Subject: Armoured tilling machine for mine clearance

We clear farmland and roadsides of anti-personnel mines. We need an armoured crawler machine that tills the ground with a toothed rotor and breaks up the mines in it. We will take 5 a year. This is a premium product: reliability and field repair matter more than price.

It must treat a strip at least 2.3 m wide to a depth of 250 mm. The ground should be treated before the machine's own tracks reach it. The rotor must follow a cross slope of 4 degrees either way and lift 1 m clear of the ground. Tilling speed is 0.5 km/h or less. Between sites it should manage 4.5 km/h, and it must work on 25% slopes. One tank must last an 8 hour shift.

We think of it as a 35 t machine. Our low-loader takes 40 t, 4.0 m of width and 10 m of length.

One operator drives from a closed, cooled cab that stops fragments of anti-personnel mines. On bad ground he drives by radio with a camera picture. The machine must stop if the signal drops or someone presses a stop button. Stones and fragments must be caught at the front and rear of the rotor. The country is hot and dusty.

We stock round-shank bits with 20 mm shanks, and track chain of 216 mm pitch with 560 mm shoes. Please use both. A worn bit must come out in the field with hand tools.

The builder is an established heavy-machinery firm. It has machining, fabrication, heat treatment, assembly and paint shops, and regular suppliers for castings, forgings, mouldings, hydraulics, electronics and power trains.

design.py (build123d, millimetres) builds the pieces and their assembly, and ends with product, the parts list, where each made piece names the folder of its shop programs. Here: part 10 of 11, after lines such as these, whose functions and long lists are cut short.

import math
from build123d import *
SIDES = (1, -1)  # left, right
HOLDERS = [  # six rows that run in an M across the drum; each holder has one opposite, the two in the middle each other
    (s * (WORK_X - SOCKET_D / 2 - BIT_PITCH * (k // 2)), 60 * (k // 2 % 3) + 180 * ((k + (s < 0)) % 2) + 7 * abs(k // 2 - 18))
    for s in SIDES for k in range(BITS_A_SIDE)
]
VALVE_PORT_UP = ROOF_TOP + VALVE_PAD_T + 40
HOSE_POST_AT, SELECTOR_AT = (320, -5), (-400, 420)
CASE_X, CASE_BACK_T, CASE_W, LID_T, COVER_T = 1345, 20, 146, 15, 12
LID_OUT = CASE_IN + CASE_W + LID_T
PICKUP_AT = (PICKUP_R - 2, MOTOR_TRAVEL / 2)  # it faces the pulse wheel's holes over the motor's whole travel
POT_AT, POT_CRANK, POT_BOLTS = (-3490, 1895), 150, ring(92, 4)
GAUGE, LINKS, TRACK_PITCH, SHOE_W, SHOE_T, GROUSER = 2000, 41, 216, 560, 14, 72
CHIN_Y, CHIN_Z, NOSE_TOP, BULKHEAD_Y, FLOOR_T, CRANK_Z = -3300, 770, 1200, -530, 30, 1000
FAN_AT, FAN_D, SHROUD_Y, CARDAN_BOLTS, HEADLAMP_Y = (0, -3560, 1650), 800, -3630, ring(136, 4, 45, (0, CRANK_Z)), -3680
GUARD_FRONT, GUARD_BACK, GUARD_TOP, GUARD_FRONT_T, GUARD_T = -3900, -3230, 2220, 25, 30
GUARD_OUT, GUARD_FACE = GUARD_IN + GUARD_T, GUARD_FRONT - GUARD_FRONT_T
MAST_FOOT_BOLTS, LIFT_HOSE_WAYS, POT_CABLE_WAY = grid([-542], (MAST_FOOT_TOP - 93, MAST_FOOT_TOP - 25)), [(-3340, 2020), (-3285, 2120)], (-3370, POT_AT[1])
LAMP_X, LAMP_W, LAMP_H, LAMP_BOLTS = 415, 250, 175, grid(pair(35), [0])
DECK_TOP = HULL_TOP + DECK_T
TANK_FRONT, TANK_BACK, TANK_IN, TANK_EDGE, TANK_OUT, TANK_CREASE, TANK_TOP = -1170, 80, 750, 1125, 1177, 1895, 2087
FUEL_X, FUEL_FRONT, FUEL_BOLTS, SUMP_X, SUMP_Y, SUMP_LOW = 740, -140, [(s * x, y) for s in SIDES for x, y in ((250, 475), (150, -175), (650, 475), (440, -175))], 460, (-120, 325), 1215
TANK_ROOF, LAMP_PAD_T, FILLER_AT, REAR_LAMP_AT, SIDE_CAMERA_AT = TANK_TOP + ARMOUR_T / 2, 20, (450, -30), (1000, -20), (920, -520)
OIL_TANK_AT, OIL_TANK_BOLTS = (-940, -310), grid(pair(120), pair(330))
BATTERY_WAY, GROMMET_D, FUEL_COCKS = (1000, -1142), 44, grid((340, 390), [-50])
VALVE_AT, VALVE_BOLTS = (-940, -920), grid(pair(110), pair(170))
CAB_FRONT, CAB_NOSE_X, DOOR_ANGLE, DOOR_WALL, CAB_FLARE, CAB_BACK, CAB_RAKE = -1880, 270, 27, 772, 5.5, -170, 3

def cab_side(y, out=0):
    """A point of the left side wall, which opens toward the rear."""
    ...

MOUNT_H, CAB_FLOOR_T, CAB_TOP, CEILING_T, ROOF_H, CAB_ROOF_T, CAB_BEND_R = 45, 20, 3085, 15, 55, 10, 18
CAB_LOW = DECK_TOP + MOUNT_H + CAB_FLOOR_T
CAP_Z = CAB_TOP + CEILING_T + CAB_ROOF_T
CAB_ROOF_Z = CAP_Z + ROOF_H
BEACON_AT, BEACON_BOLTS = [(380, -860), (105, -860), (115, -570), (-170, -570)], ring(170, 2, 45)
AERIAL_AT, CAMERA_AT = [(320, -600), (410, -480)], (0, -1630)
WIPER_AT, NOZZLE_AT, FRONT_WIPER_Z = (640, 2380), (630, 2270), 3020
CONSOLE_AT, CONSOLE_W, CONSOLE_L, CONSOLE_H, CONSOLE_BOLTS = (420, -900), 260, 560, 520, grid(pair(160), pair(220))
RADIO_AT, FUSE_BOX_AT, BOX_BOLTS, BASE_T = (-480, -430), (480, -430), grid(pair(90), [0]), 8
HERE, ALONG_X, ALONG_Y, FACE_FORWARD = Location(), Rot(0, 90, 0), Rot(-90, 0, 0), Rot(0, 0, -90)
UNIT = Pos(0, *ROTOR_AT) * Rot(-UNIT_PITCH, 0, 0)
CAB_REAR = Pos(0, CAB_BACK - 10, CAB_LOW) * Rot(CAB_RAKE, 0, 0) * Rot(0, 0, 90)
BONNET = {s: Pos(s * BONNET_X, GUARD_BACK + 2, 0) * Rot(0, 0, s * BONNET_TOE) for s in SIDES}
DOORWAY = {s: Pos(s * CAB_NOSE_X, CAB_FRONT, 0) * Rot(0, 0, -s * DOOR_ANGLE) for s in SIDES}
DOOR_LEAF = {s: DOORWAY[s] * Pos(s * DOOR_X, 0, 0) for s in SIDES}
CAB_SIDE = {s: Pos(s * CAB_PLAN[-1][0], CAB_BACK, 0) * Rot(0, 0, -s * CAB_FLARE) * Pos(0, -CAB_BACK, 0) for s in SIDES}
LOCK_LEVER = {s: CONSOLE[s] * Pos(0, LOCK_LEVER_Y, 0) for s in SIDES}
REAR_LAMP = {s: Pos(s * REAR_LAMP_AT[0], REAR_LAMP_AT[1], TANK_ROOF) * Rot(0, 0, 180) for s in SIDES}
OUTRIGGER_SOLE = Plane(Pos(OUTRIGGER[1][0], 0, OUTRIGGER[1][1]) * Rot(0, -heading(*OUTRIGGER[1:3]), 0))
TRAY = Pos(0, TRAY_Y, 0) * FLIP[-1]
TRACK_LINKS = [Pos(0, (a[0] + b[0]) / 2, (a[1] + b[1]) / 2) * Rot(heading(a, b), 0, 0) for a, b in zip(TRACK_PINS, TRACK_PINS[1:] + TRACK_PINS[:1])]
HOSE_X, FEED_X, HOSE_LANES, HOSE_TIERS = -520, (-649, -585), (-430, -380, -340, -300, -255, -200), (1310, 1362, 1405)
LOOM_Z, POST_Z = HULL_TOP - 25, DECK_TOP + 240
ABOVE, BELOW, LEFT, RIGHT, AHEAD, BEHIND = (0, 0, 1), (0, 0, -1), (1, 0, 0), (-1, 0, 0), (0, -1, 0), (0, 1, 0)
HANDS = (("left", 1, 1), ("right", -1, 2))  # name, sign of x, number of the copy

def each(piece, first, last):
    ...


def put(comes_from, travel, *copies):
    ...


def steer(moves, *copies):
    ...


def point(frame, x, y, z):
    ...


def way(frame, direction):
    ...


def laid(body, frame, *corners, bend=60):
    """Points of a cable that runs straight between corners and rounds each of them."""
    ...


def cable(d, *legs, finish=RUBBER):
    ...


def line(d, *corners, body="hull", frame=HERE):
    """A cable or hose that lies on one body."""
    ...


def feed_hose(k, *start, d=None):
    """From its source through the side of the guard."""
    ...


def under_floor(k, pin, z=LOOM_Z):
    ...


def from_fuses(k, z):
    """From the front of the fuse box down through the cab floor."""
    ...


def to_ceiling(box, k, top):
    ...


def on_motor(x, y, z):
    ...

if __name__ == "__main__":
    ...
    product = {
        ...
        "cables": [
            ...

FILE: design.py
            line(8, (FUSE_BOX_AT[0] - 45, FUSE_BOX_AT[1] - 55, CAB_LOW + 20), point(LOCK_LEVER[1], 0, 0, 20), point(LOCK_LEVER[1], 0, 0, CONSOLE_H - 40)),
            line(8, (FUSE_BOX_AT[0] - 45, FUSE_BOX_AT[1] - 55, CAB_LOW + 68), (FUSE_BOX_AT[0] - 45, -530, CAB_LOW + 68), (-CONSOLE_AT[0], -530, CAB_LOW + 68),
                 point(LOCK_LEVER[-1], 0, 0, 68), point(LOCK_LEVER[-1], 0, 0, CONSOLE_H - 40)),
            line(6, (215, -2720, 1540), (300, -2760, 1540), (420, -3200, 1540), (420, SHROUD_Y, 1540)),  # coolant level
            line(6, *under_floor(1, 50, DECK_TOP + 20), (-700, -570, DECK_TOP + 20), (OIL_TANK_AT[0] + 165, -540, DECK_TOP + 60)),  # oil temperature
            line(10, *under_floor(0, 20), (100, -800, LOOM_Z), (100, -800 - 60, CRANK_Z + 330)),
            line(10, *under_floor(0, 52), (-160, -260, LOOM_Z), (-160, -260, 1230)),
            line(12, *under_floor(1, 36, DECK_TOP + 20), (-770, VALVE_AT[1], DECK_TOP + 20), (VALVE_AT[0] + 90, VALVE_AT[1], DECK_TOP + 40)),
            *[line(8, *under_floor(1, -18 - 6 * s), (s * 450, -1450, LOOM_Z), (s * 450, POT_CABLE_WAY[0], LOOM_Z), (s * 450, *POT_CABLE_WAY), (s * (GUARD_OUT + 30), *POT_CABLE_WAY),
                   (s * (GUARD_OUT + 30), POT_AT[0] + 35, POT_AT[1])) for s in SIDES],
            feed_hose(5, *under_floor(1, 12), (-200, -1250, LOOM_Z), (HOSE_LANES[1], -1380, LOOM_Z), (HOSE_LANES[1], -1480, HOSE_TIERS[2]), d=12),
            line(8, (-200, -1250, LOOM_Z), (0, -1580, LOOM_Z), (0, -1580, 1380)),  # its branch to the rotor pump
            line(8, (SELECTOR_AT[0] + 145, SELECTOR_AT[1], VALVE_PORT_UP), (-160, SELECTOR_AT[1], VALVE_PORT_UP), (0, 530, 730), (1330, 530, 730), (1330, 700, 730), (1560, 700, 730),
                 on_motor(1592, 250, 20), on_motor(1592, *PICKUP_AT), on_motor(LID_OUT + COVER_T + 30, *PICKUP_AT), body="rotor unit", frame=UNIT),
            # lamps, cameras, aerials and wipers
            line(12, (*AERIAL_AT[1], CAB_ROOF_Z + 10), (*cab_side(-900, -130), CAB_ROOF_Z + 10), (*cab_side(-1000, -20), CAB_ROOF_Z + 10), (*cab_side(-940, 40), CAP_Z - 20), (*cab_side(-600, 25), 2850), (*cab_side(-600, 20), TANK_ROOF + 120),
                 (SIDE_CAMERA_AT[0] - 95, -600, TANK_ROOF + 125)),
            *[line(6, *from_fuses(k - 1, LOOM_Z), (450 - 14 * s, -1450, LOOM_Z), (450 - 14 * s, -3440, LOOM_Z), (450 - 14 * s, -3440, GUARD_TOP - 50), (s * LAMP_X, HEADLAMP_Y + 50, GUARD_TOP - 50),
                   (s * LAMP_X, HEADLAMP_Y + 50, GUARD_TOP + 80), (s * LAMP_X, HEADLAMP_Y - 135, GUARD_TOP + 80)) for n, s, k in HANDS],
            *[line(6, *from_fuses(k + 1, DECK_TOP + 30), (s * (TANK_IN - 6), -640, DECK_TOP + 30), (s * (TANK_IN - 6), -640, TANK_ROOF + 10), (s * (TANK_IN + 50), -200, TANK_ROOF + 10),
                   point(REAR_LAMP[s], 0, 80, 10), point(REAR_LAMP[s], 0, -35, 75)) for n, s, k in HANDS],
            line(6, *from_fuses(4, DECK_TOP + 30), (TANK_IN - 6, -680, DECK_TOP + 30), (TANK_IN - 6, -680, TANK_ROOF + 65), (SIDE_CAMERA_AT[0] - 95, -680, TANK_ROOF + 65)),

            *[line(6, *to_ceiling(FUSE_BOX_AT, k, 95), (*at, CAB_TOP - 20), (*at, CAB_ROOF_Z)) for k, at in enumerate(BEACON_AT + [CAMERA_AT])],
            *[line(6, *to_ceiling(RADIO_AT, k, 80), (*at, CAB_TOP - 20), (*at, CAB_ROOF_Z - 18)) for k, at in enumerate(AERIAL_AT)],
            line(6, *to_ceiling(FUSE_BOX_AT, 5, 95), (0, CAB_FRONT + 160, CAB_TOP - 20), (0, CAB_FRONT + 60, FRONT_WIPER_Z)),
            *[cable(6, laid("hull", HERE, *to_ceiling(FUSE_BOX_AT, 5 + k, 95), point(DOORWAY[s], -110 * s, 690, CAB_TOP - 20), point(DOORWAY[s], -110 * s, 690, 2700)),
                    laid(f"{n} door", DOOR_LEAF[s], (-100 * s, *WIPER_AT), (-60 * s, *WIPER_AT))) for n, s, k in HANDS],
        ],
        "tools": [{"on": "Drum shell-1", "at": UNIT.position, "payload_kg": 0}],
        "digs": [*each("Bit", 1, len(HOLDERS)), *each("Bit holder", 1, len(HOLDERS)), "Drum shell-1", *each("Track shoe", 1, 2 * LINKS), *each("Rear chain strand", 1, 49)],
        "show": [
            {"move": {"left lift": -560, "tilt": 0, "equaliser": 0, "left gate": 35}, "seconds": 1.5},
            {"move": {"left lift": -400, "tilt": 40, "equaliser": 0, "left gate": 0, "rotor": 180}, "seconds": 1},
            {"move": {"left lift": 0, "tilt": 0, "equaliser": 0, "rotor": 720}, "seconds": 1.5},
            {"move": {"left lift": 0, "tilt": 0, "equaliser": 0, "rotor": 2160, "left sprocket": 60, "right sprocket": 60, "fan": 1440}, "seconds": 2.5, "steady": True},
        ],
        "spec": {"size": [3600, 9000, None], "grams": 35_000_000, "volts": 24,
                 "flows": [{"of": "diesel", "bar": 0, "in": (*FILLER_AT, TANK_TOP), "out": (*FUEL_COCKS[0], SUMP_LOW), "bore": 10}]},
        "order": [
            {"put": ["Hull floor-1"]},
            put(ABOVE, 50, "Hull side-1"),
            put(ABOVE, 1200, "Hull side-2"),
            put(ABOVE, 1050, "Hull bulkhead-1"),
            put(ABOVE, 50, "Hull back-1"),
            put(ABOVE, 950, "Pivot cross plate-1"),
            put(ABOVE, 1000, "Saddle plate-1", "Saddle plate-2"),
            put(ABOVE, 700, "Hull nose-1"),
            put(AHEAD, 650, "Hull chin-1"),
            put(ABOVE, 350, "Cooler shelf-1"),
            put(ABOVE, 550, *each("Mounting pad", 1, 8)),
            put(ABOVE, 50, "Gear case ring-1"),
            put(ABOVE, 1200, "Gear case ring-2"),
            put(LEFT, 250, "Pivot boss-1"),
            put(RIGHT, 250, "Pivot boss-2"),
            put(ABOVE, 250, *each("Left outrigger", 1, 2), *each("Outrigger", 1, 2)),
            put(BELOW, 100, *each("Outrigger flange", 1, 2)),
            {"group": "equaliser", "steps": [
                {"put": ["Equaliser bar-1"]},
                put(AHEAD, 100, "Large bush-1"),
                put(BEHIND, 50, "Equaliser seal-1"),
                put(AHEAD, 50, "Equaliser seal-2"),
                put(AHEAD, 100, "Ball outer ring-1", "Ball inner ring-1"),
                put(AHEAD, 100, "Ball outer ring-2", "Ball inner ring-2"),
            ]},
            put(LEFT, 1950, "@equaliser"),
            steer([(AHEAD, 190), (ABOVE, 1000)], "Equaliser pin-1"),
            steer([(AHEAD, 30), (ABOVE, 900)], "Grease nipple-1"),
            put(ABOVE, 750, "Large keeper-1"),
            steer([(BEHIND, 70), (ABOVE, 900)], "Bolt M20x45-1"),
            put(LEFT, 2450, "Pivot shaft-1"),
            {"group": "seal carrier 1", "steps": [
                {"put": ["Seal carrier-1"]},
                put(LEFT, 30, "Pinion seal-1"),
            ]},
            steer([(RIGHT, 40), (ABOVE, 1000)], "@seal carrier 1"),
            {"group": "seal carrier 2", "steps": [
                {"put": ["Seal carrier-2"]},
                put(LEFT, 30, "Bore plug-1"),
            ]},
            steer([(RIGHT, 40), (ABOVE, 1000)], "@seal carrier 2"),
            steer([(RIGHT, 40), (ABOVE, 1000)], *each("Bolt M8x20", 1, 8)),
            {"group": "seal carrier 3", "steps": [
                {"put": ["Seal carrier-3"]},
                put(RIGHT, 30, "Pinion seal-2"),
            ]},
            steer([(LEFT, 40), (ABOVE, 1000)], "@seal carrier 3"),
            {"group": "seal carrier 4", "steps": [
                {"put": ["Seal carrier-4"]},
                put(RIGHT, 30, "Bore plug-2"),
            ]},
            steer([(LEFT, 40), (ABOVE, 1000)], "@seal carrier 4"),
            steer([(LEFT, 40), (ABOVE, 1000)], *each("Bolt M8x20", 9, 16)),
            put(ABOVE, 1050, "Steering unit-1", "Steering output-1", "Steering output-2"),
            put(ABOVE, 120, *each("Bolt M24x100", 1, 4)),
            put(ABOVE, 800, "Transmission-1"),
            put(ABOVE, 800, "Engine-1"),
            put(ABOVE, 110, *each("Bolt M20x80", 1, 16)),
            put(ABOVE, 800, "Output coupling-1"),
            put(BEHIND, 50, *each("Bolt M12x40", 9, 13), "Bolt M12x40-16"),
            steer([(BEHIND, 50), (LEFT, 45)], "Bolt M12x40-15"),
            steer([(BEHIND, 50), (RIGHT, 45)], "Bolt M12x40-14"),
            steer([(AHEAD, 50), (LEFT, 100)], "Bolt M12x40-17", "Bolt M12x40-18", "Bolt M12x40-23", "Bolt M12x40-24"),
            steer([(AHEAD, 50), (RIGHT, 100)], *each("Bolt M12x40", 19, 22)),
            put(ABOVE, 800, "Drive shaft-1"),
            steer([(BEHIND, 60), (ABOVE, 1400)], "Bolt M12x40-1", "Bolt M12x40-2"),
            steer([(BEHIND, 60), (BELOW, 700)], "Bolt M12x40-3", "Bolt M12x40-4"),
            steer([(AHEAD, 60), (ABOVE, 1400)], "Bolt M12x40-5", "Bolt M12x40-6"),
            steer([(AHEAD, 60), (BELOW, 700)], "Bolt M12x40-7", "Bolt M12x40-8"),
            put(ABOVE, 850, "Hydraulic pumps-1"),
            steer([(BEHIND, 70), (ABOVE, 1100)], "Bolt M16x45-1", "Bolt M16x45-2"),
            steer([(BEHIND, 150), (BELOW, 1000)], "Bolt M16x45-3", "Bolt M16x45-4"),
            put(ABOVE, 1200, "Cooling pack-1", "Fan-1"),
            put(ABOVE, 70, *each("Bolt M16x45", 5, 8)),
            {"group": "left pinion", "steps": [
                {"put": ["Pinion shaft-1"]},
                put(RIGHT, 200, "Pinion bearing inner ring-1", "Pinion bearing outer ring-1"),
            ]},
            put(LEFT, 900, "@left pinion"),
            put(LEFT, 100, *each("Dowel", 1, 4)),
            {"group": "right pinion", "steps": [
                {"put": ["Pinion shaft-2"]},
                put(LEFT, 200, "Pinion bearing inner ring-2", "Pinion bearing outer ring-2"),
            ]},
            put(RIGHT, 900, "@right pinion"),
            put(RIGHT, 100, *each("Dowel", 5, 8)),
            {"group": "left final drive", "steps": [
                {"put": ["Gear case cover-1"]},
                put(RIGHT, 100, "Pinion bearing outer ring-3", "Pinion bearing inner ring-3"),
                put(LEFT, 50, "Pinion spacer-1"),
                put(LEFT, 50, "Bore plug-3"),
                put(LEFT, 50, "Oil plug-1", "Oil plug-2"),
                put(LEFT, 250, "Drive spindle-1", "Drive hub-1", "Sun shaft-1"),
                put(RIGHT, 100, *each("Bolt M20x70", 1, 24)),
                put(RIGHT, 200, "Bull gear-1"),
                put(RIGHT, 100, "Gear spacer-1"),
                put(RIGHT, 100, "Pinion bearing inner ring-5", "Pinion bearing outer ring-5"),
                put(LEFT, 50, "Round cover-6"),
                put(LEFT, 40, *each("Bolt M12x25", 117, 120)),
            ]},
            put(LEFT, 750, "@left final drive"),
            {"group": "right final drive", "steps": [
                {"put": ["Gear case cover-2"]},
                put(LEFT, 100, "Pinion bearing outer ring-4", "Pinion bearing inner ring-4"),
                put(RIGHT, 50, "Pinion spacer-2"),
                put(RIGHT, 50, "Bore plug-4"),
                put(RIGHT, 50, "Oil plug-3", "Oil plug-4"),
                put(RIGHT, 250, "Drive spindle-2", "Drive hub-2", "Sun shaft-2"),
                put(LEFT, 100, *each("Bolt M20x70", 25, 48)),
                put(LEFT, 200, "Bull gear-2"),
                put(LEFT, 100, "Gear spacer-2"),
                put(LEFT, 100, "Pinion bearing inner ring-6", "Pinion bearing outer ring-6"),
                put(RIGHT, 50, "Round cover-7"),
                put(RIGHT, 40, *each("Bolt M12x25", 121, 124)),
            ]},
            put(RIGHT, 750, "@right final drive"),
            put(LEFT, 100, "Bolt M20x70-49", "Bolt M20x70-50"),
            steer([(LEFT, 100), (ABOVE, 1700)], "Bolt M20x70-56"),
            steer([(LEFT, 100), (ABOVE, 1900)], "Bolt M20x70-55"),
            steer([(LEFT, 100), (AHEAD, 3800)], "Bolt M20x70-51"),
            steer([(LEFT, 100), (AHEAD, 3900)], "Bolt M20x70-52"),
            steer([(LEFT, 100), (AHEAD, 4100)], "Bolt M20x70-53"),
            steer([(LEFT, 100), (BEHIND, 300)], "Bolt M20x70-54"),
            put(LEFT, 100, "Bolt M20x70-57", "Bolt M20x70-61"),
            put(LEFT, 100, "Bolt M20x70-58", "Bolt M20x70-59"),
            put(LEFT, 100, "Bolt M20x70-60"),
            put(RIGHT, 100, "Bolt M20x70-62", "Bolt M20x70-63"),
            steer([(RIGHT, 100), (ABOVE, 1700)], "Bolt M20x70-69"),
            steer([(RIGHT, 100), (ABOVE, 1900)], "Bolt M20x70-68"),
            steer([(RIGHT, 100), (AHEAD, 3800)], "Bolt M20x70-64"),
            steer([(RIGHT, 100), (AHEAD, 3900)], "Bolt M20x70-65"),
            steer([(RIGHT, 100), (AHEAD, 4100)], "Bolt M20x70-66"),
            steer([(RIGHT, 100), (BEHIND, 300)], "Bolt M20x70-67"),
            put(RIGHT, 100, "Bolt M20x70-70", "Bolt M20x70-74"),
            put(RIGHT, 100, "Bolt M20x70-71", "Bolt M20x70-72"),
            put(RIGHT, 100, "Bolt M20x70-73"),
            steer([(LEFT, 30), (ABOVE, 230), (LEFT, 600)], "Pinion cap-1"),
            put(LEFT, 50, *each("Bolt M10x25", 1, 4)),
            steer([(RIGHT, 30), (ABOVE, 230), (RIGHT, 600)], "Pinion cap-2"),
            put(RIGHT, 50, *each("Bolt M10x25", 5, 8)),
            put(LEFT, 300, "Sprocket-1"),
            put(RIGHT, 300, "Sprocket-2"),
            put(LEFT, 130, *each("Bolt M20x100", 1, 20)),
            put(RIGHT, 130, *each("Bolt M20x100", 21, 40)),
            {"group": "bonnet", "steps": [
                {"put": ["Bonnet top-1"]},
                put(LEFT, 250, "Bonnet side-1"),
                put(RIGHT, 250, "Bonnet side-2"),
                put(LEFT, 300, "Bonnet sill-1"),
                put(RIGHT, 300, "Bonnet sill-2"),
                put(ABOVE, 100, "Exhaust stack-1"),
                put(ABOVE, 850, "Stack band-1"),
                put(ABOVE, 1000, "Intake pipe-1"),
                put(ABOVE, 950, "Breather pipe-1"),
                put(ABOVE, 800, "Long handle-1", "Long handle-2"),
                put(ABOVE, 100, "Rain cap-1"),
                steer([(ABOVE, 200), (LEFT, 800)], "Precleaner-1"),
                put(ABOVE, 750, "Breather cap-1"),
            ]},
            put(ABOVE, 900, "@bonnet"),
            put(ABOVE, 60, *each("Bolt M16x40", 1, 6)),
            {"group": "left side cover", "steps": [
                {"put": ["Engine side cover-1"]},
                *[put(way(BONNET[1], LEFT), 60, f"Cover hinge leaf-{k}", f"Cover hinge base-{k}") for k in range(1, 4)],
            ]},
            put(way(BONNET[1], LEFT), 850, "@left side cover"),
            steer([(ABOVE, 42), (way(BONNET[1], LEFT), 70)], "Paddle handle-1", "Paddle bolt-1"),
            steer([(ABOVE, 42), (way(BONNET[1], LEFT), 70)], "Paddle handle-2", "Paddle bolt-2"),
            {"group": "right side cover", "steps": [
                {"put": ["Engine side cover-2"]},
                *[put(way(BONNET[-1], RIGHT), 60, f"Cover hinge leaf-{k}", f"Cover hinge base-{k}") for k in range(4, 7)],
            ]},
            put(way(BONNET[-1], RIGHT), 850, "@right side cover"),
            steer([(ABOVE, 42), (way(BONNET[-1], RIGHT), 70)], "Paddle handle-3", "Paddle bolt-3"),
            steer([(ABOVE, 42), (way(BONNET[-1], RIGHT), 70)], "Paddle handle-4", "Paddle bolt-4"),
            {"group": "radiator guard", "steps": [
                {"put": ["Guard front-1"]},
                put(ABOVE, 50, "Left guard side-1"),
                put(ABOVE, 1500, "Right guard side-1"),
                put(LEFT, 150, "Yoke boss-1"),
                put(RIGHT, 150, "Yoke boss-2"),
                put(ABOVE, 50, "Guard top-1"),
                put(ABOVE, 50, "Lamp hood-1"),
                put(ABOVE, 200, "Lamp hood-2"),
                put(ABOVE, 200, "Lamp grille-1", "Lamp grille-2"),
                put(ABOVE, 200, "Grab handle-1"),
                put(LEFT, 100, "Clip pad-1", "Clip pad-2"),
                put(RIGHT, 100, "Clip pad-3", "Clip pad-4"),
                put(ABOVE, 200, "Marker post-1"),
                put(LEFT, 250, "Large bush-2"),
                put(LEFT, 100, "Large bush-3"),
                put(RIGHT, 250, "Large bush-4"),
                put(RIGHT, 150, "Large bush-5"),
                {"group": "left yoke", "steps": [
                    {"put": ["Yoke plate-1"]},
                    put(LEFT, 300, "Yoke journal-1"),
                    put(ABOVE, 50, "Yoke block-1"),
                    put(ABOVE, 250, "Yoke block-2"),
                ]},
                put(LEFT, 250, "@left yoke"),
                {"group": "right yoke", "steps": [
                    {"put": ["Yoke plate-2"]},
                    put(LEFT, 50, "Yoke journal-2"),
                    put(ABOVE, 250, "Yoke block-3"),
                    put(ABOVE, 400, "Yoke block-4"),
                ]},
                put(RIGHT, 250, "@right yoke"),
                put(BEHIND, 750, "Large keeper-2", "Large keeper-3"),
                steer([(RIGHT, 70), (BEHIND, 1000)], "Bolt M20x45-2"),
                steer([(LEFT, 70), (BEHIND, 1000)], "Bolt M20x45-3"),
                put(LEFT, 300, *each("Grommet", 1, 3)),
                put(RIGHT, 300, *each("Grommet", 4, 6)),
                put(BEHIND, 900, "Work lamp-1", "Work lamp-2"),
                put(ABOVE, 45, *each("Bolt M10x25", 9, 12)),
                put(LEFT, 800, "Grille-1"),
                put(RIGHT, 800, "Grille-2"),
                *[put(AHEAD, 60, f"Grille hinge leaf-{k}", f"Grille hinge base-{k}") for k in range(1, 5)],
                put(LEFT, 1350, "Guard header-1"),
                {"group": "mast bracket", "steps": [
                    {"put": ["Coupling shelf-1"]},
                    put(ABOVE, 200, "Mast bracket-1"),
                    put(ABOVE, 200, *each("Large hose coupling", 1, 2), *each("Small hose coupling", 1, 4)),
                ]},
                put(AHEAD, 100, "@mast bracket"),
                put(AHEAD, 60, *each("Bolt M12x40", 25, 38)),
                steer([(ABOVE, 70), (LEFT, 400)], "Potentiometer-1", "Potentiometer lever-1"),
                steer([(ABOVE, 70), (RIGHT, 400)], "Potentiometer-2", "Potentiometer lever-2"),
                put(LEFT, 50, *each("Bolt M8x20", 17, 20)),
                put(RIGHT, 50, *each("Bolt M8x20", 21, 24)),
                put(ABOVE, 450, "Sensor link-1", "Sensor link-2"),
                steer([(RIGHT, 40), (ABOVE, 200)], "Shoulder screw-1"),
                steer([(LEFT, 40), (ABOVE, 200)], "Shoulder screw-2"),
                put(LEFT, 40, "Shoulder screw-3"),
                put(RIGHT, 40, "Shoulder screw-4"),
                put(LEFT, 250, "Potentiometer cover-1"),
                put(RIGHT, 250, "Potentiometer cover-2"),
                put(LEFT, 50, "Bolt M12x25-1", "Bolt M12x25-2"),
                put(RIGHT, 50, "Bolt M12x25-3", "Bolt M12x25-4"),
            ]},
            put(ABOVE, 2250, "@radiator guard"),
            put(BELOW, 760, *each("Guard shim", 1, 8)),
            put(LEFT, 100, *each("Bolt M24x80", 1, 8)),
            put(RIGHT, 100, *each("Bolt M24x80", 9, 16)),
            {"group": "deck", "steps": [
                {"put": ["Deck-1"]},
                put(LEFT, 50, "Deck valance-1"),
                put(RIGHT, 50, "Deck valance-2"),
                put(ABOVE, 50, "Cab sill-1", "Cab sill-2"),
            ]},
            put(ABOVE, 750, "@deck"),
            put(ABOVE, 60, *each("Bolt M16x40", 7, 14)),
            {"group": "fuel tank", "steps": [
                {"put": ["Fuel tank floor-1"]},
                put(LEFT, 1250, "Fuel sump-1"),
                put(LEFT, 300, "Fuel sump end-1"),
                put(RIGHT, 350, "Fuel sump end-2"),
                put(ABOVE, 50, "Fuel tank wrap-1"),
                put(ABOVE, 650, "Fuel tank end-1", "Fuel tank end-2"),
                put(ABOVE, 50, "Fuel filler-1"),
                put(LEFT, 450, "Fuel cock-1"),
                put(LEFT, 400, "Fuel cock-2"),
            ]},
            put(ABOVE, 1650, "@fuel tank"),
            put(ABOVE, 45, *each("Bolt M12x25", 5, 12)),
            put(ABOVE, 900, "Battery-1", "Battery-2"),
            put(ABOVE, 650, "Terminal fuse-1"),
            put(ABOVE, 700, "Grommet-7"),
            put(ABOVE, 1150, "Oil tank-1"),
            put(ABOVE, 900, "Main valve-1"),
            put(ABOVE, 50, *each("Bolt M12x25", 13, 28)),
            put(ABOVE, 700, *each("Cab mount", 1, 4)),
            put(ABOVE, 700, *each("Mount sleeve", 1, 4)),
            {"group": "cab", "steps": [
                {"put": ["Cab floor-1"]},
                put(ABOVE, 50, "Cab shell-1"),
                put(ABOVE, 1550, "Cab rear wall-1"),
                put(ABOVE, 50, "Cab ceiling-1"),
                put(AHEAD, 50, *each("Handle foot", 1, 4)),
                put(LEFT, 550, "Long handle-3"),
                put(RIGHT, 550, "Long handle-4"),
                put(ABOVE, 650, "Controller base-1", "Controller base-2"),
                put(ABOVE, 650, *each("Board spacer", 1, 12)),
                put(ABOVE, 650, "Controller board-1", "Controller board-2"),
                put(ABOVE, 30, *each("Board screw", 1, 12)),
                put(ABOVE, 700, "Controller cover-1", "Controller cover-2"),
                put(ABOVE, 40, *each("Bolt M6x25", 1, 8)),
                put(ABOVE, 700, "Radio receiver-1"),
                put(ABOVE, 750, "Fuse box-1"),
                put(ABOVE, 39, *each("Bolt M6x25", 9, 12)),
                put(BELOW, 50, "Cable transit-1"),
                steer([(way(CAB_REAR, RIGHT), 200), (ABOVE, 1400)], "Cab cooler-1"),
                put(way(CAB_REAR, LEFT), 40, *each("Bolt M8x20", 25, 28)),
                {"group": "left console", "steps": [
                    {"put": ["Console top-1"]},
                    put(LEFT, 100, "Console side-1"),
                    put(RIGHT, 100, "Console side-2"),
                    put(ABOVE, 100, "Control lever-1", "Lock lever-1"),
                    put(ABOVE, 300, "Fuel dial-1"),
                    put(BELOW, 550, "Panel nut-1", "Panel nut-2", "Panel nut-9"),
                ]},
                steer([(ABOVE, 250), (RIGHT, 50), (ABOVE, 1350)], "@left console"),
                {"group": "right console", "steps": [
                    {"put": ["Console top-2"]},
                    put(LEFT, 100, "Console side-3"),
                    put(RIGHT, 100, "Console side-4"),
                    put(ABOVE, 100, "Control lever-2", "Lock lever-2"),
                    put(ABOVE, 300, "Stop button-1"),
                    put(BELOW, 550, "Panel nut-3", "Panel nut-4", "Panel nut-10"),
                ]},
                steer([(ABOVE, 250), (LEFT, 50), (ABOVE, 1350)], "@right console"),
                steer([(ABOVE, 800), (RIGHT, 200), (ABOVE, 850)], "Bolt M10x25-13", "Bolt M10x25-14"),
                put(ABOVE, 1650, *each("Bolt M10x25", 15, 18)),
                steer([(ABOVE, 800), (LEFT, 200), (ABOVE, 850)], "Bolt M10x25-19", "Bolt M10x25-20"),
                put(ABOVE, 1650, "Seat-1"),
                put(ABOVE, 1450, "Monitor-1"),
                put(BELOW, 60, *each("Bolt M12x40", 39, 42)),
                put(ABOVE, 50, *each("Bolt M10x25", 21, 24)),
                put(ABOVE, 750, "Decelerator pedal-1", "Brake pedal-1"),
                put(ABOVE, 45, "Bolt M10x25-25", "Bolt M10x25-26", "Bolt M10x25-27", "Bolt M10x25-28"),
                steer([(way(CAB_SIDE[1], RIGHT), 70), (ABOVE, 900)], "Side pane-1"),
                steer([(way(CAB_SIDE[-1], LEFT), 70), (ABOVE, 900)], "Side pane-2"),
                steer([(way(CAB_SIDE[1], RIGHT), 70), (ABOVE, 900)], "Slit pane-1"),
                steer([(way(CAB_SIDE[-1], LEFT), 70), (ABOVE, 900)], "Slit pane-2"),
                steer([(BEHIND, 70), (ABOVE, 800)], "Front pane-1"),
                steer([(way(CAB_REAR, RIGHT), 150), (ABOVE, 800)], "Rear pane-1"),
                put(ABOVE, 850, "Side pane retainer-1", "Side pane retainer-2"),
                steer([(way(CAB_SIDE[1], RIGHT), 70), (ABOVE, 850)], "Slit pane retainer-1"),
                steer([(way(CAB_SIDE[-1], LEFT), 70), (ABOVE, 850)], "Slit pane retainer-2"),
                put(ABOVE, 800, "End pane retainer-1"),
                steer([(way(CAB_REAR, RIGHT), 150), (ABOVE, 900)], "End pane retainer-2"),
                put(LEFT, 50, "Side window frame-1"),
                put(RIGHT, 50, "Side window frame-2"),
                put(LEFT, 50, "Slit window frame-1"),
                put(RIGHT, 50, "Slit window frame-2"),
                put(AHEAD, 150, "End window frame-1"),
                put(ABOVE, 850, "End window frame-2"),
                put(way(CAB_SIDE[1], LEFT), 100, *each("Bolt M10x80", 1, 16)),
                put(way(CAB_SIDE[-1], RIGHT), 100, *each("Bolt M10x80", 17, 32)),
                put(AHEAD, 100, *each("Bolt M10x80", 33, 40)),
                put(way(CAB_REAR, LEFT), 70, *each("Bolt M10x45", 1, 8)),
                put(AHEAD, 150, "Wiper-1"),
                steer([(BEHIND, 70), (ABOVE, 200)], "Wiper motor-1"),
                {"group": "left door", "steps": [
                    {"put": ["Door-1"]},
                    put(ABOVE, 100, "Door stay bracket-1"),
                    put(ABOVE, 350, "Grab handle-2"),
                    put(ABOVE, 1000, "Drop bolt guide-1", "Drop bolt-1"),
                    put(LEFT, 100, "Hinge door leaf-1", "Hinge pin leaf-1"),
                    put(LEFT, 100, "Hinge door leaf-2", "Hinge pin leaf-2"),
                    put(BELOW, 100, "Drop bolt sleeve-1"),
                    put(RIGHT, 450, "Door seal-1"),
                ]},
                put(LEFT, 450, "@left door"),
                {"group": "right door", "steps": [
                    {"put": ["Door-2"]},
                    put(ABOVE, 100, "Door stay bracket-2"),
                    put(ABOVE, 350, "Grab handle-3"),
                    put(ABOVE, 1000, "Drop bolt guide-2", "Drop bolt-2"),
                    put(RIGHT, 100, "Hinge door leaf-3", "Hinge pin leaf-3"),
                    put(RIGHT, 100, "Hinge door leaf-4", "Hinge pin leaf-4"),
                    put(BELOW, 100, "Drop bolt sleeve-2"),
                    put(LEFT, 450, "Door seal-2"),
                ]},
                put(RIGHT, 450, "@right door"),
                steer([(way(DOORWAY[1], RIGHT), 70), (ABOVE, 1200)], "Door pane-1"),
                steer([(way(DOORWAY[-1], LEFT), 70), (ABOVE, 1200)], "Door pane-2"),
                steer([(way(DOORWAY[1], RIGHT), 20), (ABOVE, 1200)], "Door pane retainer-1"),
                steer([(way(DOORWAY[-1], LEFT), 20), (ABOVE, 1200)], "Door pane retainer-2"),
                put(LEFT, 450, "Door window frame-1"),
                put(RIGHT, 450, "Door window frame-2"),
                put(way(DOORWAY[1], LEFT), 100, *each("Bolt M10x80", 41, 51)),
                put(way(DOORWAY[-1], RIGHT), 100, *each("Bolt M10x80", 52, 62)),
                put(way(DOORWAY[1], LEFT), 200, "Washer nozzle-1"),
                put(way(DOORWAY[-1], RIGHT), 200, "Washer nozzle-2"),
                put(way(DOORWAY[1], LEFT), 500, "Latch bush-1", "Latch handle-1"),
                put(way(DOORWAY[-1], RIGHT), 500, "Latch bush-2", "Latch handle-2"),
                steer([(way(DOORWAY[1], RIGHT), 150), (ABOVE, 1000)], "Panel nut-5"),
                steer([(way(DOORWAY[1], RIGHT), 150), (ABOVE, 1400)], "Latch nut-1"),
                steer([(way(DOORWAY[-1], LEFT), 150), (ABOVE, 1000)], "Panel nut-6"),
                steer([(way(DOORWAY[-1], LEFT), 150), (ABOVE, 1400)], "Latch nut-2"),
                steer([(way(DOORWAY[1], RIGHT), 150), (ABOVE, 1400)], "Latch cam-1"),
                steer([(way(DOORWAY[-1], LEFT), 150), (ABOVE, 1400)], "Latch cam-2"),
                steer([(way(DOORWAY[1], RIGHT), 150), (ABOVE, 1400)], "Latch screw-1"),
                steer([(way(DOORWAY[-1], LEFT), 150), (ABOVE, 1400)], "Latch screw-2"),
                put(way(DOORWAY[1], LEFT), 350, "Wiper-2"),
                put(way(DOORWAY[-1], RIGHT), 350, "Wiper-3"),
                steer([(way(DOORWAY[1], RIGHT), 70), (ABOVE, 900)], "Wiper motor-2"),
                steer([(way(DOORWAY[-1], LEFT), 70), (ABOVE, 900)], "Wiper motor-3"),
                {"group": "cab roof", "steps": [
                    {"put": ["Cab roof-1"]},
                    put(ABOVE, 50, *each("Roof spacer", 1, 4)),
                ]},
                put(ABOVE, 50, "@cab roof"),
                put(ABOVE, 50, *each("Bolt M12x25", 109, 116)),
                put(ABOVE, 100, "Roof cap-1"),
                put(ABOVE, 100, *each("Bolt M10x80", 63, 66)),
                put(ABOVE, 50, "Amber beacon-1"),
                put(ABOVE, 250, "Green beacon-1"),
                put(ABOVE, 250, "Blue beacon-1"),
                put(ABOVE, 250, "Red beacon-1"),
                put(ABOVE, 250, "Roof camera-1"),
                put(ABOVE, 40, *each("Bolt M8x20", 29, 36)),
                steer([(ABOVE, 40), (LEFT, 800)], "Bolt M8x20-37"),
                steer([(ABOVE, 40), (RIGHT, 800)], "Bolt M8x20-38"),
                put(ABOVE, 350, "Radio aerial-1"),
                put(ABOVE, 550, "Video aerial-1"),
            ]},
            put(ABOVE, 1850, "@cab"),
            put(BELOW, 50, *each("Rebound rubber", 1, 4)),
            put(BELOW, 50, "Small keeper-1", "Small keeper-2"),
            put(BELOW, 250, "Small keeper-3", "Small keeper-4"),
            put(BELOW, 150, "Bolt M20x120-1", "Bolt M20x120-2"),
            put(BELOW, 320, "Bolt M20x120-3", "Bolt M20x120-4"),
            put(LEFT, 1700, "Belly guard-1", "Belly guard-2"),
            put(BELOW, 60, *each("Bolt M16x40", 15, 26)),
            put(BELOW, 100, "Round cover-1", "Round cover-2"),
            put(BELOW, 50, *each("Bolt M12x25", 29, 36)),
            steer([(LEFT, 20), (BELOW, 160), (LEFT, 800)], "Round cover-3", "Cable way cover-1"),
            steer([(LEFT, 40), (BELOW, 160), (LEFT, 800)], "Grommet-8"),
            put(RIGHT, 100, "Round cover-5"),
            put(LEFT, 100, "Round cover-4"),
            steer([(LEFT, 40), (BELOW, 160), (LEFT, 800)], *each("Bolt M12x25", 37, 40), *each("Bolt M12x25", 49, 52)),
            put(LEFT, 800, *each("Bolt M12x25", 41, 44)),
            put(RIGHT, 50, *each("Bolt M12x25", 45, 48)),
            {"group": "left tank cover", "steps": [
                {"put": ["Tank cover skin-1"]},
                put(RIGHT, 450, "Tank cover foot-1"),
                put(ABOVE, 650, "Tank cover front-1"),
                put(ABOVE, 50, "Tank cover front-2"),
                put(BELOW, 50, "Tank cover tab-1", "Tank cover tab-2"),
                put(RIGHT, 450, "Striker-1"),
                put(ABOVE, 50, "Tail side-1"),
                put(ABOVE, 650, "Tank cover tail-1"),
                put(ABOVE, 550, "Tank rail-1"),
                put(ABOVE, 50, "Grab handle-4"),
                put(ABOVE, 150, "Grab handle-5"),
                put(ABOVE, 150, "Lamp pad-1"),
                put(ABOVE, 150, "Lamp pad-3"),
                put(BEHIND, 100, "Stop button-2"),
                steer([(AHEAD, 60), (BELOW, 150)], "Panel nut-7"),
            ]},
            put(ABOVE, 1300, "@left tank cover"),
            {"group": "right tank cover", "steps": [
                {"put": ["Tank cover skin-2"]},
                put(LEFT, 450, "Tank cover foot-2"),
                put(ABOVE, 650, "Tank cover front-3"),
                put(ABOVE, 50, "Tank cover front-4"),
                put(BELOW, 50, "Tank cover tab-3", "Tank cover tab-4"),
                put(LEFT, 450, "Striker-2"),
                put(ABOVE, 50, "Tail side-2"),
                put(ABOVE, 650, "Tank cover tail-2"),
                put(ABOVE, 550, "Tank rail-2"),
                put(ABOVE, 50, "Grab handle-6"),
                put(ABOVE, 150, "Grab handle-7"),
                put(ABOVE, 150, "Lamp pad-2"),
                put(BEHIND, 100, "Stop button-3"),
                steer([(AHEAD, 60), (BELOW, 150)], "Panel nut-8"),
            ]},
            put(ABOVE, 1300, "@right tank cover"),
            put(BELOW, 60, "Bolt M12x40-43", "Bolt M12x40-44", "Bolt M12x40-46", "Bolt M12x40-47", "Bolt M12x40-49", "Bolt M12x40-51"),
            put(BELOW, 60, "Bolt M12x40-45", "Bolt M12x40-48", "Bolt M12x40-50", "Bolt M12x40-52"),
            {"group": "left tank hatch", "steps": [
                {"put": ["Tank hatch-1"]},
                put(LEFT, 60, "Panel hinge leaf-1", "Panel hinge base-1"),
                put(LEFT, 60, "Panel hinge leaf-2", "Panel hinge base-2"),
            ]},
            put(LEFT, 100, "@left tank hatch"),
            steer([(BEHIND, 42), (LEFT, 70)], "Paddle handle-5", "Paddle bolt-5"),
            {"group": "right tank hatch", "steps": [
                {"put": ["Tank hatch-2"]},
                put(RIGHT, 60, "Panel hinge leaf-3", "Panel hinge base-3"),
                put(RIGHT, 60, "Panel hinge leaf-4", "Panel hinge base-4"),
            ]},
            put(RIGHT, 100, "@right tank hatch"),
            steer([(BEHIND, 42), (RIGHT, 70)], "Paddle handle-6", "Paddle bolt-6"),
            put(ABOVE, 800, "Filter lid-1", "Filter lid-2"),
            put(ABOVE, 45, *each("Bolt M6x25", 13, 20)),
            put(ABOVE, 800, "Rear lamp-1", "Rear lamp-2"),
            put(ABOVE, 850, "Side camera-1"),
            put(ABOVE, 45, *each("Bolt M10x25", 35, 40)),
            steer([(BELOW, 90), (RIGHT, 30), (BELOW, 20), (AHEAD, 700), (RIGHT, 800)], "Hose tray-1"),
            put(way(TRAY * OUTRIGGER_SOLE.location, BELOW), 45, *each("Bolt M10x25", 29, 34)),
            {"group": "left track frame", "steps": [
                {"put": ["Track beam-1"]},
                put(ABOVE, 300, "Spring bulkhead-1", "Spring bulkhead-2"),
                put(ABOVE, 250, "Spring pilot-1"),
                put(ABOVE, 350, "Track beam-3"),
                put(LEFT, 150, "Sole bar-1"),
                put(RIGHT, 150, "Sole bar-2"),
                put(ABOVE, 350, "Pivot cheek-1"),
                put(ABOVE, 450, "Pivot cheek-2"),
                put(ABOVE, 300, "Pivot tube-1"),
                put(ABOVE, 450, "Beam end-1", "Beam end-2"),
                put(ABOVE, 450, "Idler horn-1", "Idler horn-2"),
                put(ABOVE, 50, "Roller guard-1"),
                put(ABOVE, 650, "Roller guard-2"),
                put(ABOVE, 400, "Equaliser lug-1", "Equaliser lug-2"),
                put(ABOVE, 400, "Trunnion pad-1"),
                put(ABOVE, 50, "Trunnion-1"),
                put(ABOVE, 150, "Carrier pad-1", "Carrier pad-2"),
                put(ABOVE, 150, "Spring cover-1"),
                put(LEFT, 400, "Pivot bush-1"),
                put(RIGHT, 300, "Pivot bush-2"),
                put(RIGHT, 200, "Pivot seal-1"),
                put(AHEAD, 1750, "Recoil spring-1"),
                put(ABOVE, 350, "Idler stop-5", "Idler stop-6"),
                put(BELOW, 160, *each("Bolt M20x140", 9, 12)),
                put(ABOVE, 200, "Idler guide-1", "Idler guide-2"),
                put(ABOVE, 100, *each("Bolt M20x80", 25, 28)),
                {"group": "left idler fork", "steps": [
                    {"put": ["Idler crosshead-1"]},
                    put(ABOVE, 50, "Idler fork arm-1"),
                    put(ABOVE, 300, "Idler fork arm-2"),
                    put(ABOVE, 50, "Idler slide-1"),
                    put(ABOVE, 250, "Idler slide-2"),
                    put(ABOVE, 300, "Track adjuster-1"),
                    put(AHEAD, 100, "Bolt M20x80-33"),
                    {"group": "left idler", "steps": [
                        {"put": ["Idler hub-1"]},
                        put(LEFT, 100, "Idler web-1"),
                        put(RIGHT, 100, "Idler web-2"),
                        put(LEFT, 250, "Idler rim-1"),
                        put(LEFT, 200, "Idler flange-1"),
                        put(LEFT, 150, "Axle bush-1"),
                        put(RIGHT, 150, "Axle bush-2"),
                        put(LEFT, 50, "Axle seal-1", "Axle seal sleeve-1"),
                        put(RIGHT, 50, "Axle seal-2", "Axle seal sleeve-2"),
                    ]},
                    put(ABOVE, 550, "@left idler"),
                    put(LEFT, 500, "Idler axle-1"),
                    put(LEFT, 50, "Oil plug-5"),
                    put(RIGHT, 50, "Small keeper-5"),
                    put(RIGHT, 70, "Bolt M20x45-4"),
                ]},
                put(AHEAD, 2200, "@left idler fork"),
                steer([(BEHIND, 175), (BELOW, 500)], "Spring nut-1"),
                put(LEFT, 400, "Idler stop-1"),
                put(RIGHT, 300, "Idler stop-2"),
                put(ABOVE, 110, *each("Bolt M20x80", 17, 20)),
                put(BELOW, 170, *each("Bolt M20x140", 1, 4)),
                put(LEFT, 100, "Idler shim-1"),
                put(LEFT, 100, "Idler side plate-1"),
                put(LEFT, 70, *each("Bolt M16x45", 9, 12)),
                put(RIGHT, 100, "Idler shim-2"),
                put(RIGHT, 100, "Idler side plate-2"),
                put(RIGHT, 70, *each("Bolt M16x45", 13, 16)),
                {"group": "roller 1", "steps": [
                    {"put": ["Track roller-1"]},
                    put(LEFT, 150, "Axle bush-5"),
                    put(RIGHT, 150, "Axle bush-6"),
                    put(LEFT, 400, "Roller axle-1"),
                    put(LEFT, 150, "Axle seal-5", "Axle seal sleeve-5"),
                    put(RIGHT, 150, "Axle seal-6", "Axle seal sleeve-6"),
                    put(LEFT, 150, "Roller collar-1"),
                    put(RIGHT, 150, "Roller collar-2"),
                    put(LEFT, 50, "Oil plug-7"),
                ]},
                put(BEHIND, 900, "@roller 1"),
                {"group": "roller 2", "steps": [
                    {"put": ["Track roller-2"]},
                    put(LEFT, 150, "Axle bush-7"),
                    put(RIGHT, 150, "Axle bush-8"),
                    put(LEFT, 400, "Roller axle-2"),
                    put(LEFT, 150, "Axle seal-7", "Axle seal sleeve-7"),
                    put(RIGHT, 150, "Axle seal-8", "Axle seal sleeve-8"),
                    put(LEFT, 150, "Roller collar-3"),
                    put(RIGHT, 150, "Roller collar-4"),
                    put(LEFT, 50, "Oil plug-8"),
                ]},
                put(BEHIND, 900, "@roller 2"),
                {"group": "roller 3", "steps": [
                    {"put": ["Track roller-3"]},
                    put(LEFT, 150, "Axle bush-9"),
                    put(RIGHT, 150, "Axle bush-10"),
                    put(LEFT, 400, "Roller axle-3"),
                    put(LEFT, 150, "Axle seal-9", "Axle seal sleeve-9"),
                    put(RIGHT, 150, "Axle seal-10", "Axle seal sleeve-10"),
                    put(LEFT, 150, "Roller collar-5"),
                    put(RIGHT, 150, "Roller collar-6"),
                    put(LEFT, 50, "Oil plug-9"),
                ]},
                put(BEHIND, 900, "@roller 3"),
                {"group": "roller 4", "steps": [
                    {"put": ["Track roller-4"]},
                    put(LEFT, 150, "Axle bush-11"),
                    put(RIGHT, 150, "Axle bush-12"),
                    put(LEFT, 400, "Roller axle-4"),
                    put(LEFT, 150, "Axle seal-11", "Axle seal sleeve-11"),
                    put(RIGHT, 150, "Axle seal-12", "Axle seal sleeve-12"),
                    put(LEFT, 150, "Roller collar-7"),
                    put(RIGHT, 150, "Roller collar-8"),
                    put(LEFT, 50, "Oil plug-10"),
                ]},
                put(BEHIND, 900, "@roller 4"),
                {"group": "roller 5", "steps": [
                    {"put": ["Track roller-5"]},
                    put(LEFT, 150, "Axle bush-13"),
                    put(RIGHT, 150, "Axle bush-14"),
                    put(LEFT, 400, "Roller axle-5"),
                    put(LEFT, 150, "Axle seal-13", "Axle seal sleeve-13"),
                    put(RIGHT, 150, "Axle seal-14", "Axle seal sleeve-14"),
                    put(LEFT, 150, "Roller collar-9"),
                    put(RIGHT, 150, "Roller collar-10"),
                    put(LEFT, 50, "Oil plug-11"),
                ]},
                put(BEHIND, 900, "@roller 5"),
                {"group": "roller 6", "steps": [
                    {"put": ["Track roller-6"]},
                    put(LEFT, 150, "Axle bush-15"),
                    put(RIGHT, 150, "Axle bush-16"),
                    put(LEFT, 400, "Roller axle-6"),
                    put(LEFT, 150, "Axle seal-15", "Axle seal sleeve-15"),
                    put(RIGHT, 150, "Axle seal-16", "Axle seal sleeve-16"),
                    put(LEFT, 150, "Roller collar-11"),
                    put(RIGHT, 150, "Roller collar-12"),
                    put(LEFT, 50, "Oil plug-12"),
                ]},
                put(BEHIND, 600, "@roller 6"),
                {"group": "roller 7", "steps": [
                    {"put": ["Track roller-7"]},
                    put(LEFT, 150, "Axle bush-17"),
                    put(RIGHT, 150, "Axle bush-18"),
                    put(LEFT, 400, "Roller axle-7"),
                    put(LEFT, 150, "Axle seal-17", "Axle seal sleeve-17"),
                    put(RIGHT, 150, "Axle seal-18", "Axle seal sleeve-18"),
                    put(LEFT, 150, "Roller collar-13"),
                    put(RIGHT, 150, "Roller collar-14"),
                    put(LEFT, 50, "Oil plug-13"),
                ]},
                put(BEHIND, 250, "@roller 7"),
                put(BELOW, 90, *each("Bolt M20x60", 1, 28)),
                put(BELOW, 150, *each("Guard tie", 1, 5)),
                put(LEFT, 70, *each("Bolt M20x45", 6, 10)),
                put(LEFT, 200, "Spring cover lid-1"),
                put(LEFT, 45, "Bolt M10x25-41", "Bolt M10x25-42"),
                put(RIGHT, 70, *each("Bolt M20x45", 11, 15)),
                put(RIGHT, 200, "Spring cover lid-2"),
                put(RIGHT, 45, "Bolt M10x25-43", "Bolt M10x25-44"),
                put(LEFT, 100, "Guard splice-1", "Guard splice-2"),
                put(LEFT, 60, *each("Bolt M16x40", 27, 30)),
                {"group": "carrier bracket 1", "steps": [
                    {"put": ["Carrier foot-1"]},
                    put(ABOVE, 50, "Carrier bracket-1"),
                ]},
                put(ABOVE, 250, "@carrier bracket 1"),
                {"group": "carrier bracket 2", "steps": [
                    {"put": ["Carrier foot-2"]},
                    put(ABOVE, 50, "Carrier bracket-2"),
                ]},
                put(ABOVE, 350, "@carrier bracket 2"),
                put(ABOVE, 85, *each("Bolt M20x60", 57, 60)),
                {"group": "carrier roller 1", "steps": [
                    {"put": ["Carrier roller-1"]},
                    put(LEFT, 150, "Axle bush-33"),
                    put(RIGHT, 150, "Axle bush-34"),
                    put(LEFT, 50, "Axle seal-33", "Axle seal sleeve-33"),
                    put(RIGHT, 50, "Axle seal-34", "Axle seal sleeve-34"),
                    put(RIGHT, 400, "Carrier pin-1"),
                    put(RIGHT, 50, "Oil plug-21"),
                ]},
                put(RIGHT, 700, "@carrier roller 1"),
                {"group": "carrier roller 2", "steps": [
                    {"put": ["Carrier roller-2"]},
                    put(LEFT, 150, "Axle bush-35"),
                    put(RIGHT, 150, "Axle bush-36"),
                    put(LEFT, 50, "Axle seal-35", "Axle seal sleeve-35"),
                    put(RIGHT, 50, "Axle seal-36", "Axle seal sleeve-36"),
                    put(RIGHT, 400, "Carrier pin-2"),
                    put(RIGHT, 50, "Oil plug-22"),
                ]},
                put(RIGHT, 700, "@carrier roller 2"),
                put(ABOVE, 200, "Small keeper-7", "Small keeper-8"),
                put(LEFT, 70, "Bolt M20x45-26", "Bolt M20x45-27"),
            ]},
            put(LEFT, 650, "@left track frame"),
            {"group": "right track frame", "steps": [
                {"put": ["Track beam-2"]},
                put(ABOVE, 50, "Spring bulkhead-3"),
                put(ABOVE, 300, "Spring bulkhead-4"),
                put(ABOVE, 250, "Spring pilot-2"),
                put(ABOVE, 50, "Track beam-4"),
                put(LEFT, 150, "Sole bar-3"),
                put(RIGHT, 150, "Sole bar-4"),
                put(ABOVE, 350, "Pivot cheek-3"),
                put(ABOVE, 450, "Pivot cheek-4"),
                put(ABOVE, 300, "Pivot tube-2"),
                put(ABOVE, 450, "Beam end-3", "Beam end-4"),
                put(ABOVE, 450, "Idler horn-3", "Idler horn-4"),
                put(ABOVE, 50, "Roller guard-3"),
                put(ABOVE, 650, "Roller guard-4"),
                put(ABOVE, 400, "Equaliser lug-3", "Equaliser lug-4"),
                put(ABOVE, 400, "Trunnion pad-2"),
                put(ABOVE, 400, "Trunnion-2"),
                put(ABOVE, 150, "Carrier pad-3", "Carrier pad-4"),
                put(ABOVE, 150, "Spring cover-2"),
                put(LEFT, 300, "Pivot bush-3"),
                put(RIGHT, 400, "Pivot bush-4"),
                put(LEFT, 200, "Pivot seal-2"),
                put(AHEAD, 1750, "Recoil spring-2"),
                put(ABOVE, 350, "Idler stop-7", "Idler stop-8"),
                put(BELOW, 160, *each("Bolt M20x140", 13, 16)),
                put(ABOVE, 200, "Idler guide-3", "Idler guide-4"),
                put(ABOVE, 100, *each("Bolt M20x80", 29, 32)),
                {"group": "right idler fork", "steps": [
                    {"put": ["Idler crosshead-2"]},
                    put(ABOVE, 50, "Idler fork arm-3"),
                    put(ABOVE, 300, "Idler fork arm-4"),
                    put(ABOVE, 50, "Idler slide-3"),
                    put(ABOVE, 250, "Idler slide-4"),
                    put(ABOVE, 300, "Track adjuster-2"),
                    put(AHEAD, 100, "Bolt M20x80-34"),
                    {"group": "right idler", "steps": [
                        {"put": ["Idler hub-2"]},
                        put(LEFT, 100, "Idler web-3"),
                        put(RIGHT, 100, "Idler web-4"),
                        put(LEFT, 250, "Idler rim-2"),
                        put(LEFT, 200, "Idler flange-2"),
                        put(LEFT, 150, "Axle bush-3"),
                        put(RIGHT, 150, "Axle bush-4"),
                        put(LEFT, 50, "Axle seal-3", "Axle seal sleeve-3"),
                        put(RIGHT, 50, "Axle seal-4", "Axle seal sleeve-4"),
                    ]},
                    put(ABOVE, 550, "@right idler"),
                    put(RIGHT, 500, "Idler axle-2"),
                    put(RIGHT, 50, "Oil plug-6"),
                    put(LEFT, 50, "Small keeper-6"),
                    put(LEFT, 70, "Bolt M20x45-5"),
                ]},
                put(AHEAD, 2200, "@right idler fork"),
                steer([(BEHIND, 175), (BELOW, 500)], "Spring nut-2"),
                put(LEFT, 300, "Idler stop-3"),
                put(RIGHT, 400, "Idler stop-4"),
                put(ABOVE, 110, *each("Bolt M20x80", 21, 24)),
                put(BELOW, 170, *each("Bolt M20x140", 5, 8)),
                put(LEFT, 100, "Idler shim-3"),
                put(LEFT, 100, "Idler side plate-3"),
                put(LEFT, 70, *each("Bolt M16x45", 17, 20)),
                put(RIGHT, 100, "Idler shim-4"),
                put(RIGHT, 100, "Idler side plate-4"),
                put(RIGHT, 70, *each("Bolt M16x45", 21, 24)),

                {"group": "roller 8", "steps": [
                    {"put": ["Track roller-8"]},
                    put(LEFT, 150, "Axle bush-19"),
                    put(RIGHT, 150, "Axle bush-20"),
                    put(LEFT, 400, "Roller axle-8"),
                    put(LEFT, 150, "Axle seal-19", "Axle seal sleeve-19"),
                    put(RIGHT, 150, "Axle seal-20", "Axle seal sleeve-20"),
                    put(LEFT, 150, "Roller collar-15"),
                    put(RIGHT, 150, "Roller collar-16"),
                    put(RIGHT, 50, "Oil plug-14"),
                ]},
                put(BEHIND, 900, "@roller 8"),
                {"group": "roller 9", "steps": [
                    {"put": ["Track roller-9"]},
                    put(LEFT, 150, "Axle bush-21"),
                    put(RIGHT, 150, "Axle bush-22"),
                    put(LEFT, 400, "Roller axle-9"),
                    put(LEFT, 150, "Axle seal-21", "Axle seal sleeve-21"),
                    put(RIGHT, 150, "Axle seal-22", "Axle seal sleeve-22"),
                    put(LEFT, 150, "Roller collar-17"),
                    put(RIGHT, 150, "Roller collar-18"),
                    put(RIGHT, 50, "Oil plug-15"),
                ]},
                put(BEHIND, 900, "@roller 9"),
                {"group": "roller 10", "steps": [
                    {"put": ["Track roller-10"]},
                    put(LEFT, 150, "Axle bush-23"),
                    put(RIGHT, 150, "Axle bush-24"),
                    put(LEFT, 400, "Roller axle-10"),
                    put(LEFT, 150, "Axle seal-23", "Axle seal sleeve-23"),
                    put(RIGHT, 150, "Axle seal-24", "Axle seal sleeve-24"),
                    put(LEFT, 150, "Roller collar-19"),
                    put(RIGHT, 150, "Roller collar-20"),
                    put(RIGHT, 50, "Oil plug-16"),
                ]},
                put(BEHIND, 900, "@roller 10"),
                {"group": "roller 11", "steps": [
                    {"put": ["Track roller-11"]},
                    put(LEFT, 150, "Axle bush-25"),
                    put(RIGHT, 150, "Axle bush-26"),
                    put(LEFT, 400, "Roller axle-11"),
                    put(LEFT, 150, "Axle seal-25", "Axle seal sleeve-25"),
                    put(RIGHT, 150, "Axle seal-26", "Axle seal sleeve-26"),
                    put(LEFT, 150, "Roller collar-21"),
                    put(RIGHT, 150, "Roller collar-22"),
                    put(RIGHT, 50, "Oil plug-17"),
                ]},
                put(BEHIND, 900, "@roller 11"),
                {"group": "roller 12", "steps": [
                    {"put": ["Track roller-12"]},
                    put(LEFT, 150, "Axle bush-27"),
                    put(RIGHT, 150, "Axle bush-28"),
                    put(LEFT, 400, "Roller axle-12"),
                    put(LEFT, 150, "Axle seal-27", "Axle seal sleeve-27"),
                    put(RIGHT, 150, "Axle seal-28", "Axle seal sleeve-28"),
                    put(LEFT, 150, "Roller collar-23"),
                    put(RIGHT, 150, "Roller collar-24"),
                    put(RIGHT, 50, "Oil plug-18"),
                ]},
                put(BEHIND, 900, "@roller 12"),
                {"group": "roller 13", "steps": [
                    {"put": ["Track roller-13"]},
                    put(LEFT, 150, "Axle bush-29"),
                    put(RIGHT, 150, "Axle bush-30"),
                    put(LEFT, 400, "Roller axle-13"),
                    put(LEFT, 150, "Axle seal-29", "Axle seal sleeve-29"),
                    put(RIGHT, 150, "Axle seal-30", "Axle seal sleeve-30"),
                    put(LEFT, 150, "Roller collar-25"),
                    put(RIGHT, 150, "Roller collar-26"),
                    put(RIGHT, 50, "Oil plug-19"),
                ]},
                put(BEHIND, 600, "@roller 13"),
                {"group": "roller 14", "steps": [
                    {"put": ["Track roller-14"]},
                    put(LEFT, 150, "Axle bush-31"),
                    put(RIGHT, 150, "Axle bush-32"),
                    put(LEFT, 400, "Roller axle-14"),
                    put(LEFT, 150, "Axle seal-31", "Axle seal sleeve-31"),
                    put(RIGHT, 150, "Axle seal-32", "Axle seal sleeve-32"),
                    put(LEFT, 150, "Roller collar-27"),
                    put(RIGHT, 150, "Roller collar-28"),
                    put(RIGHT, 50, "Oil plug-20"),
                ]},
                put(BEHIND, 250, "@roller 14"),
                put(BELOW, 90, *each("Bolt M20x60", 29, 56)),
                put(BELOW, 150, *each("Guard tie", 6, 10)),
                put(LEFT, 70, *each("Bolt M20x45", 16, 20)),
                put(LEFT, 200, "Spring cover lid-3"),
                put(LEFT, 45, "Bolt M10x25-45", "Bolt M10x25-46"),
                put(RIGHT, 70, *each("Bolt M20x45", 21, 25)),
                put(RIGHT, 200, "Spring cover lid-4"),
                put(RIGHT, 45, "Bolt M10x25-47", "Bolt M10x25-48"),
                put(RIGHT, 100, "Guard splice-3", "Guard splice-4"),
                put(RIGHT, 60, *each("Bolt M16x40", 31, 34)),
                {"group": "carrier bracket 3", "steps": [
                    {"put": ["Carrier foot-3"]},
                    put(ABOVE, 50, "Carrier bracket-3"),
                ]},
                put(ABOVE, 250, "@carrier bracket 3"),
                {"group": "carrier bracket 4", "steps": [
                    {"put": ["Carrier foot-4"]},
                    put(ABOVE, 50, "Carrier bracket-4"),
                ]},
                put(ABOVE, 350, "@carrier bracket 4"),
                put(ABOVE, 85, *each("Bolt M20x60", 61, 64)),
                {"group": "carrier roller 3", "steps": [
                    {"put": ["Carrier roller-3"]},
                    put(RIGHT, 150, "Axle bush-37"),
                    put(LEFT, 150, "Axle bush-38"),
                    put(RIGHT, 50, "Axle seal-37", "Axle seal sleeve-37"),
                    put(LEFT, 50, "Axle seal-38", "Axle seal sleeve-38"),
                    put(LEFT, 400, "Carrier pin-3"),
                    put(LEFT, 50, "Oil plug-23"),
                ]},
                put(LEFT, 700, "@carrier roller 3"),
                {"group": "carrier roller 4", "steps": [
                    {"put": ["Carrier roller-4"]},
                    put(RIGHT, 150, "Axle bush-39"),
                    put(LEFT, 150, "Axle bush-40"),
                    put(RIGHT, 50, "Axle seal-39", "Axle seal sleeve-39"),
                    put(LEFT, 50, "Axle seal-40", "Axle seal sleeve-40"),
                    put(LEFT, 400, "Carrier pin-4"),
                    put(LEFT, 50, "Oil plug-24"),
                ]},
                put(LEFT, 700, "@carrier roller 4"),
                put(ABOVE, 200, "Small keeper-9", "Small keeper-10"),
                put(RIGHT, 70, "Bolt M20x45-28", "Bolt M20x45-29"),
            ]},
            put(RIGHT, 650, "@right track frame"),
            steer([(BEHIND, 160), (ABOVE, 3100)], "Joint pin-1", "Joint pin-2"),
            put(AHEAD, 20, "Circlip 60-1", "Circlip 60-2"),
            put(LEFT, 100, "Pivot keeper-1"),
            put(RIGHT, 100, "Pivot keeper-2"),
            put(LEFT, 85, "Bolt M20x60-65"),
            put(RIGHT, 85, "Bolt M20x60-66"),
            put(LEFT, 300, "Pivot cover-1"),
            put(RIGHT, 300, "Pivot cover-2"),
            put(LEFT, 70, *each("Bolt M16x45", 25, 32)),
            put(RIGHT, 70, *each("Bolt M16x45", 33, 40)),
            put(LEFT, 250, "Oil plug-25"),
            put(RIGHT, 250, "Oil plug-26"),
            {"put": ["Track chain-1", "Track chain-2"], "in_place": "wound"},  # laid round the wheels and closed with the master pin
            put(LEFT, 60, *each("Track nut", 1, 2 * LINKS)),
            put(RIGHT, 60, *each("Track nut", 6 * LINKS + 1, 8 * LINKS)),
            *[steer([(inward, 60), (way(link, BELOW), 60)], f"Track nut-{row * LINKS + k}", f"Track nut-{(row + 1) * LINKS + k}")
              for inward, row in ((RIGHT, 2), (LEFT, 4)) for k, link in enumerate(TRACK_LINKS, 1)],
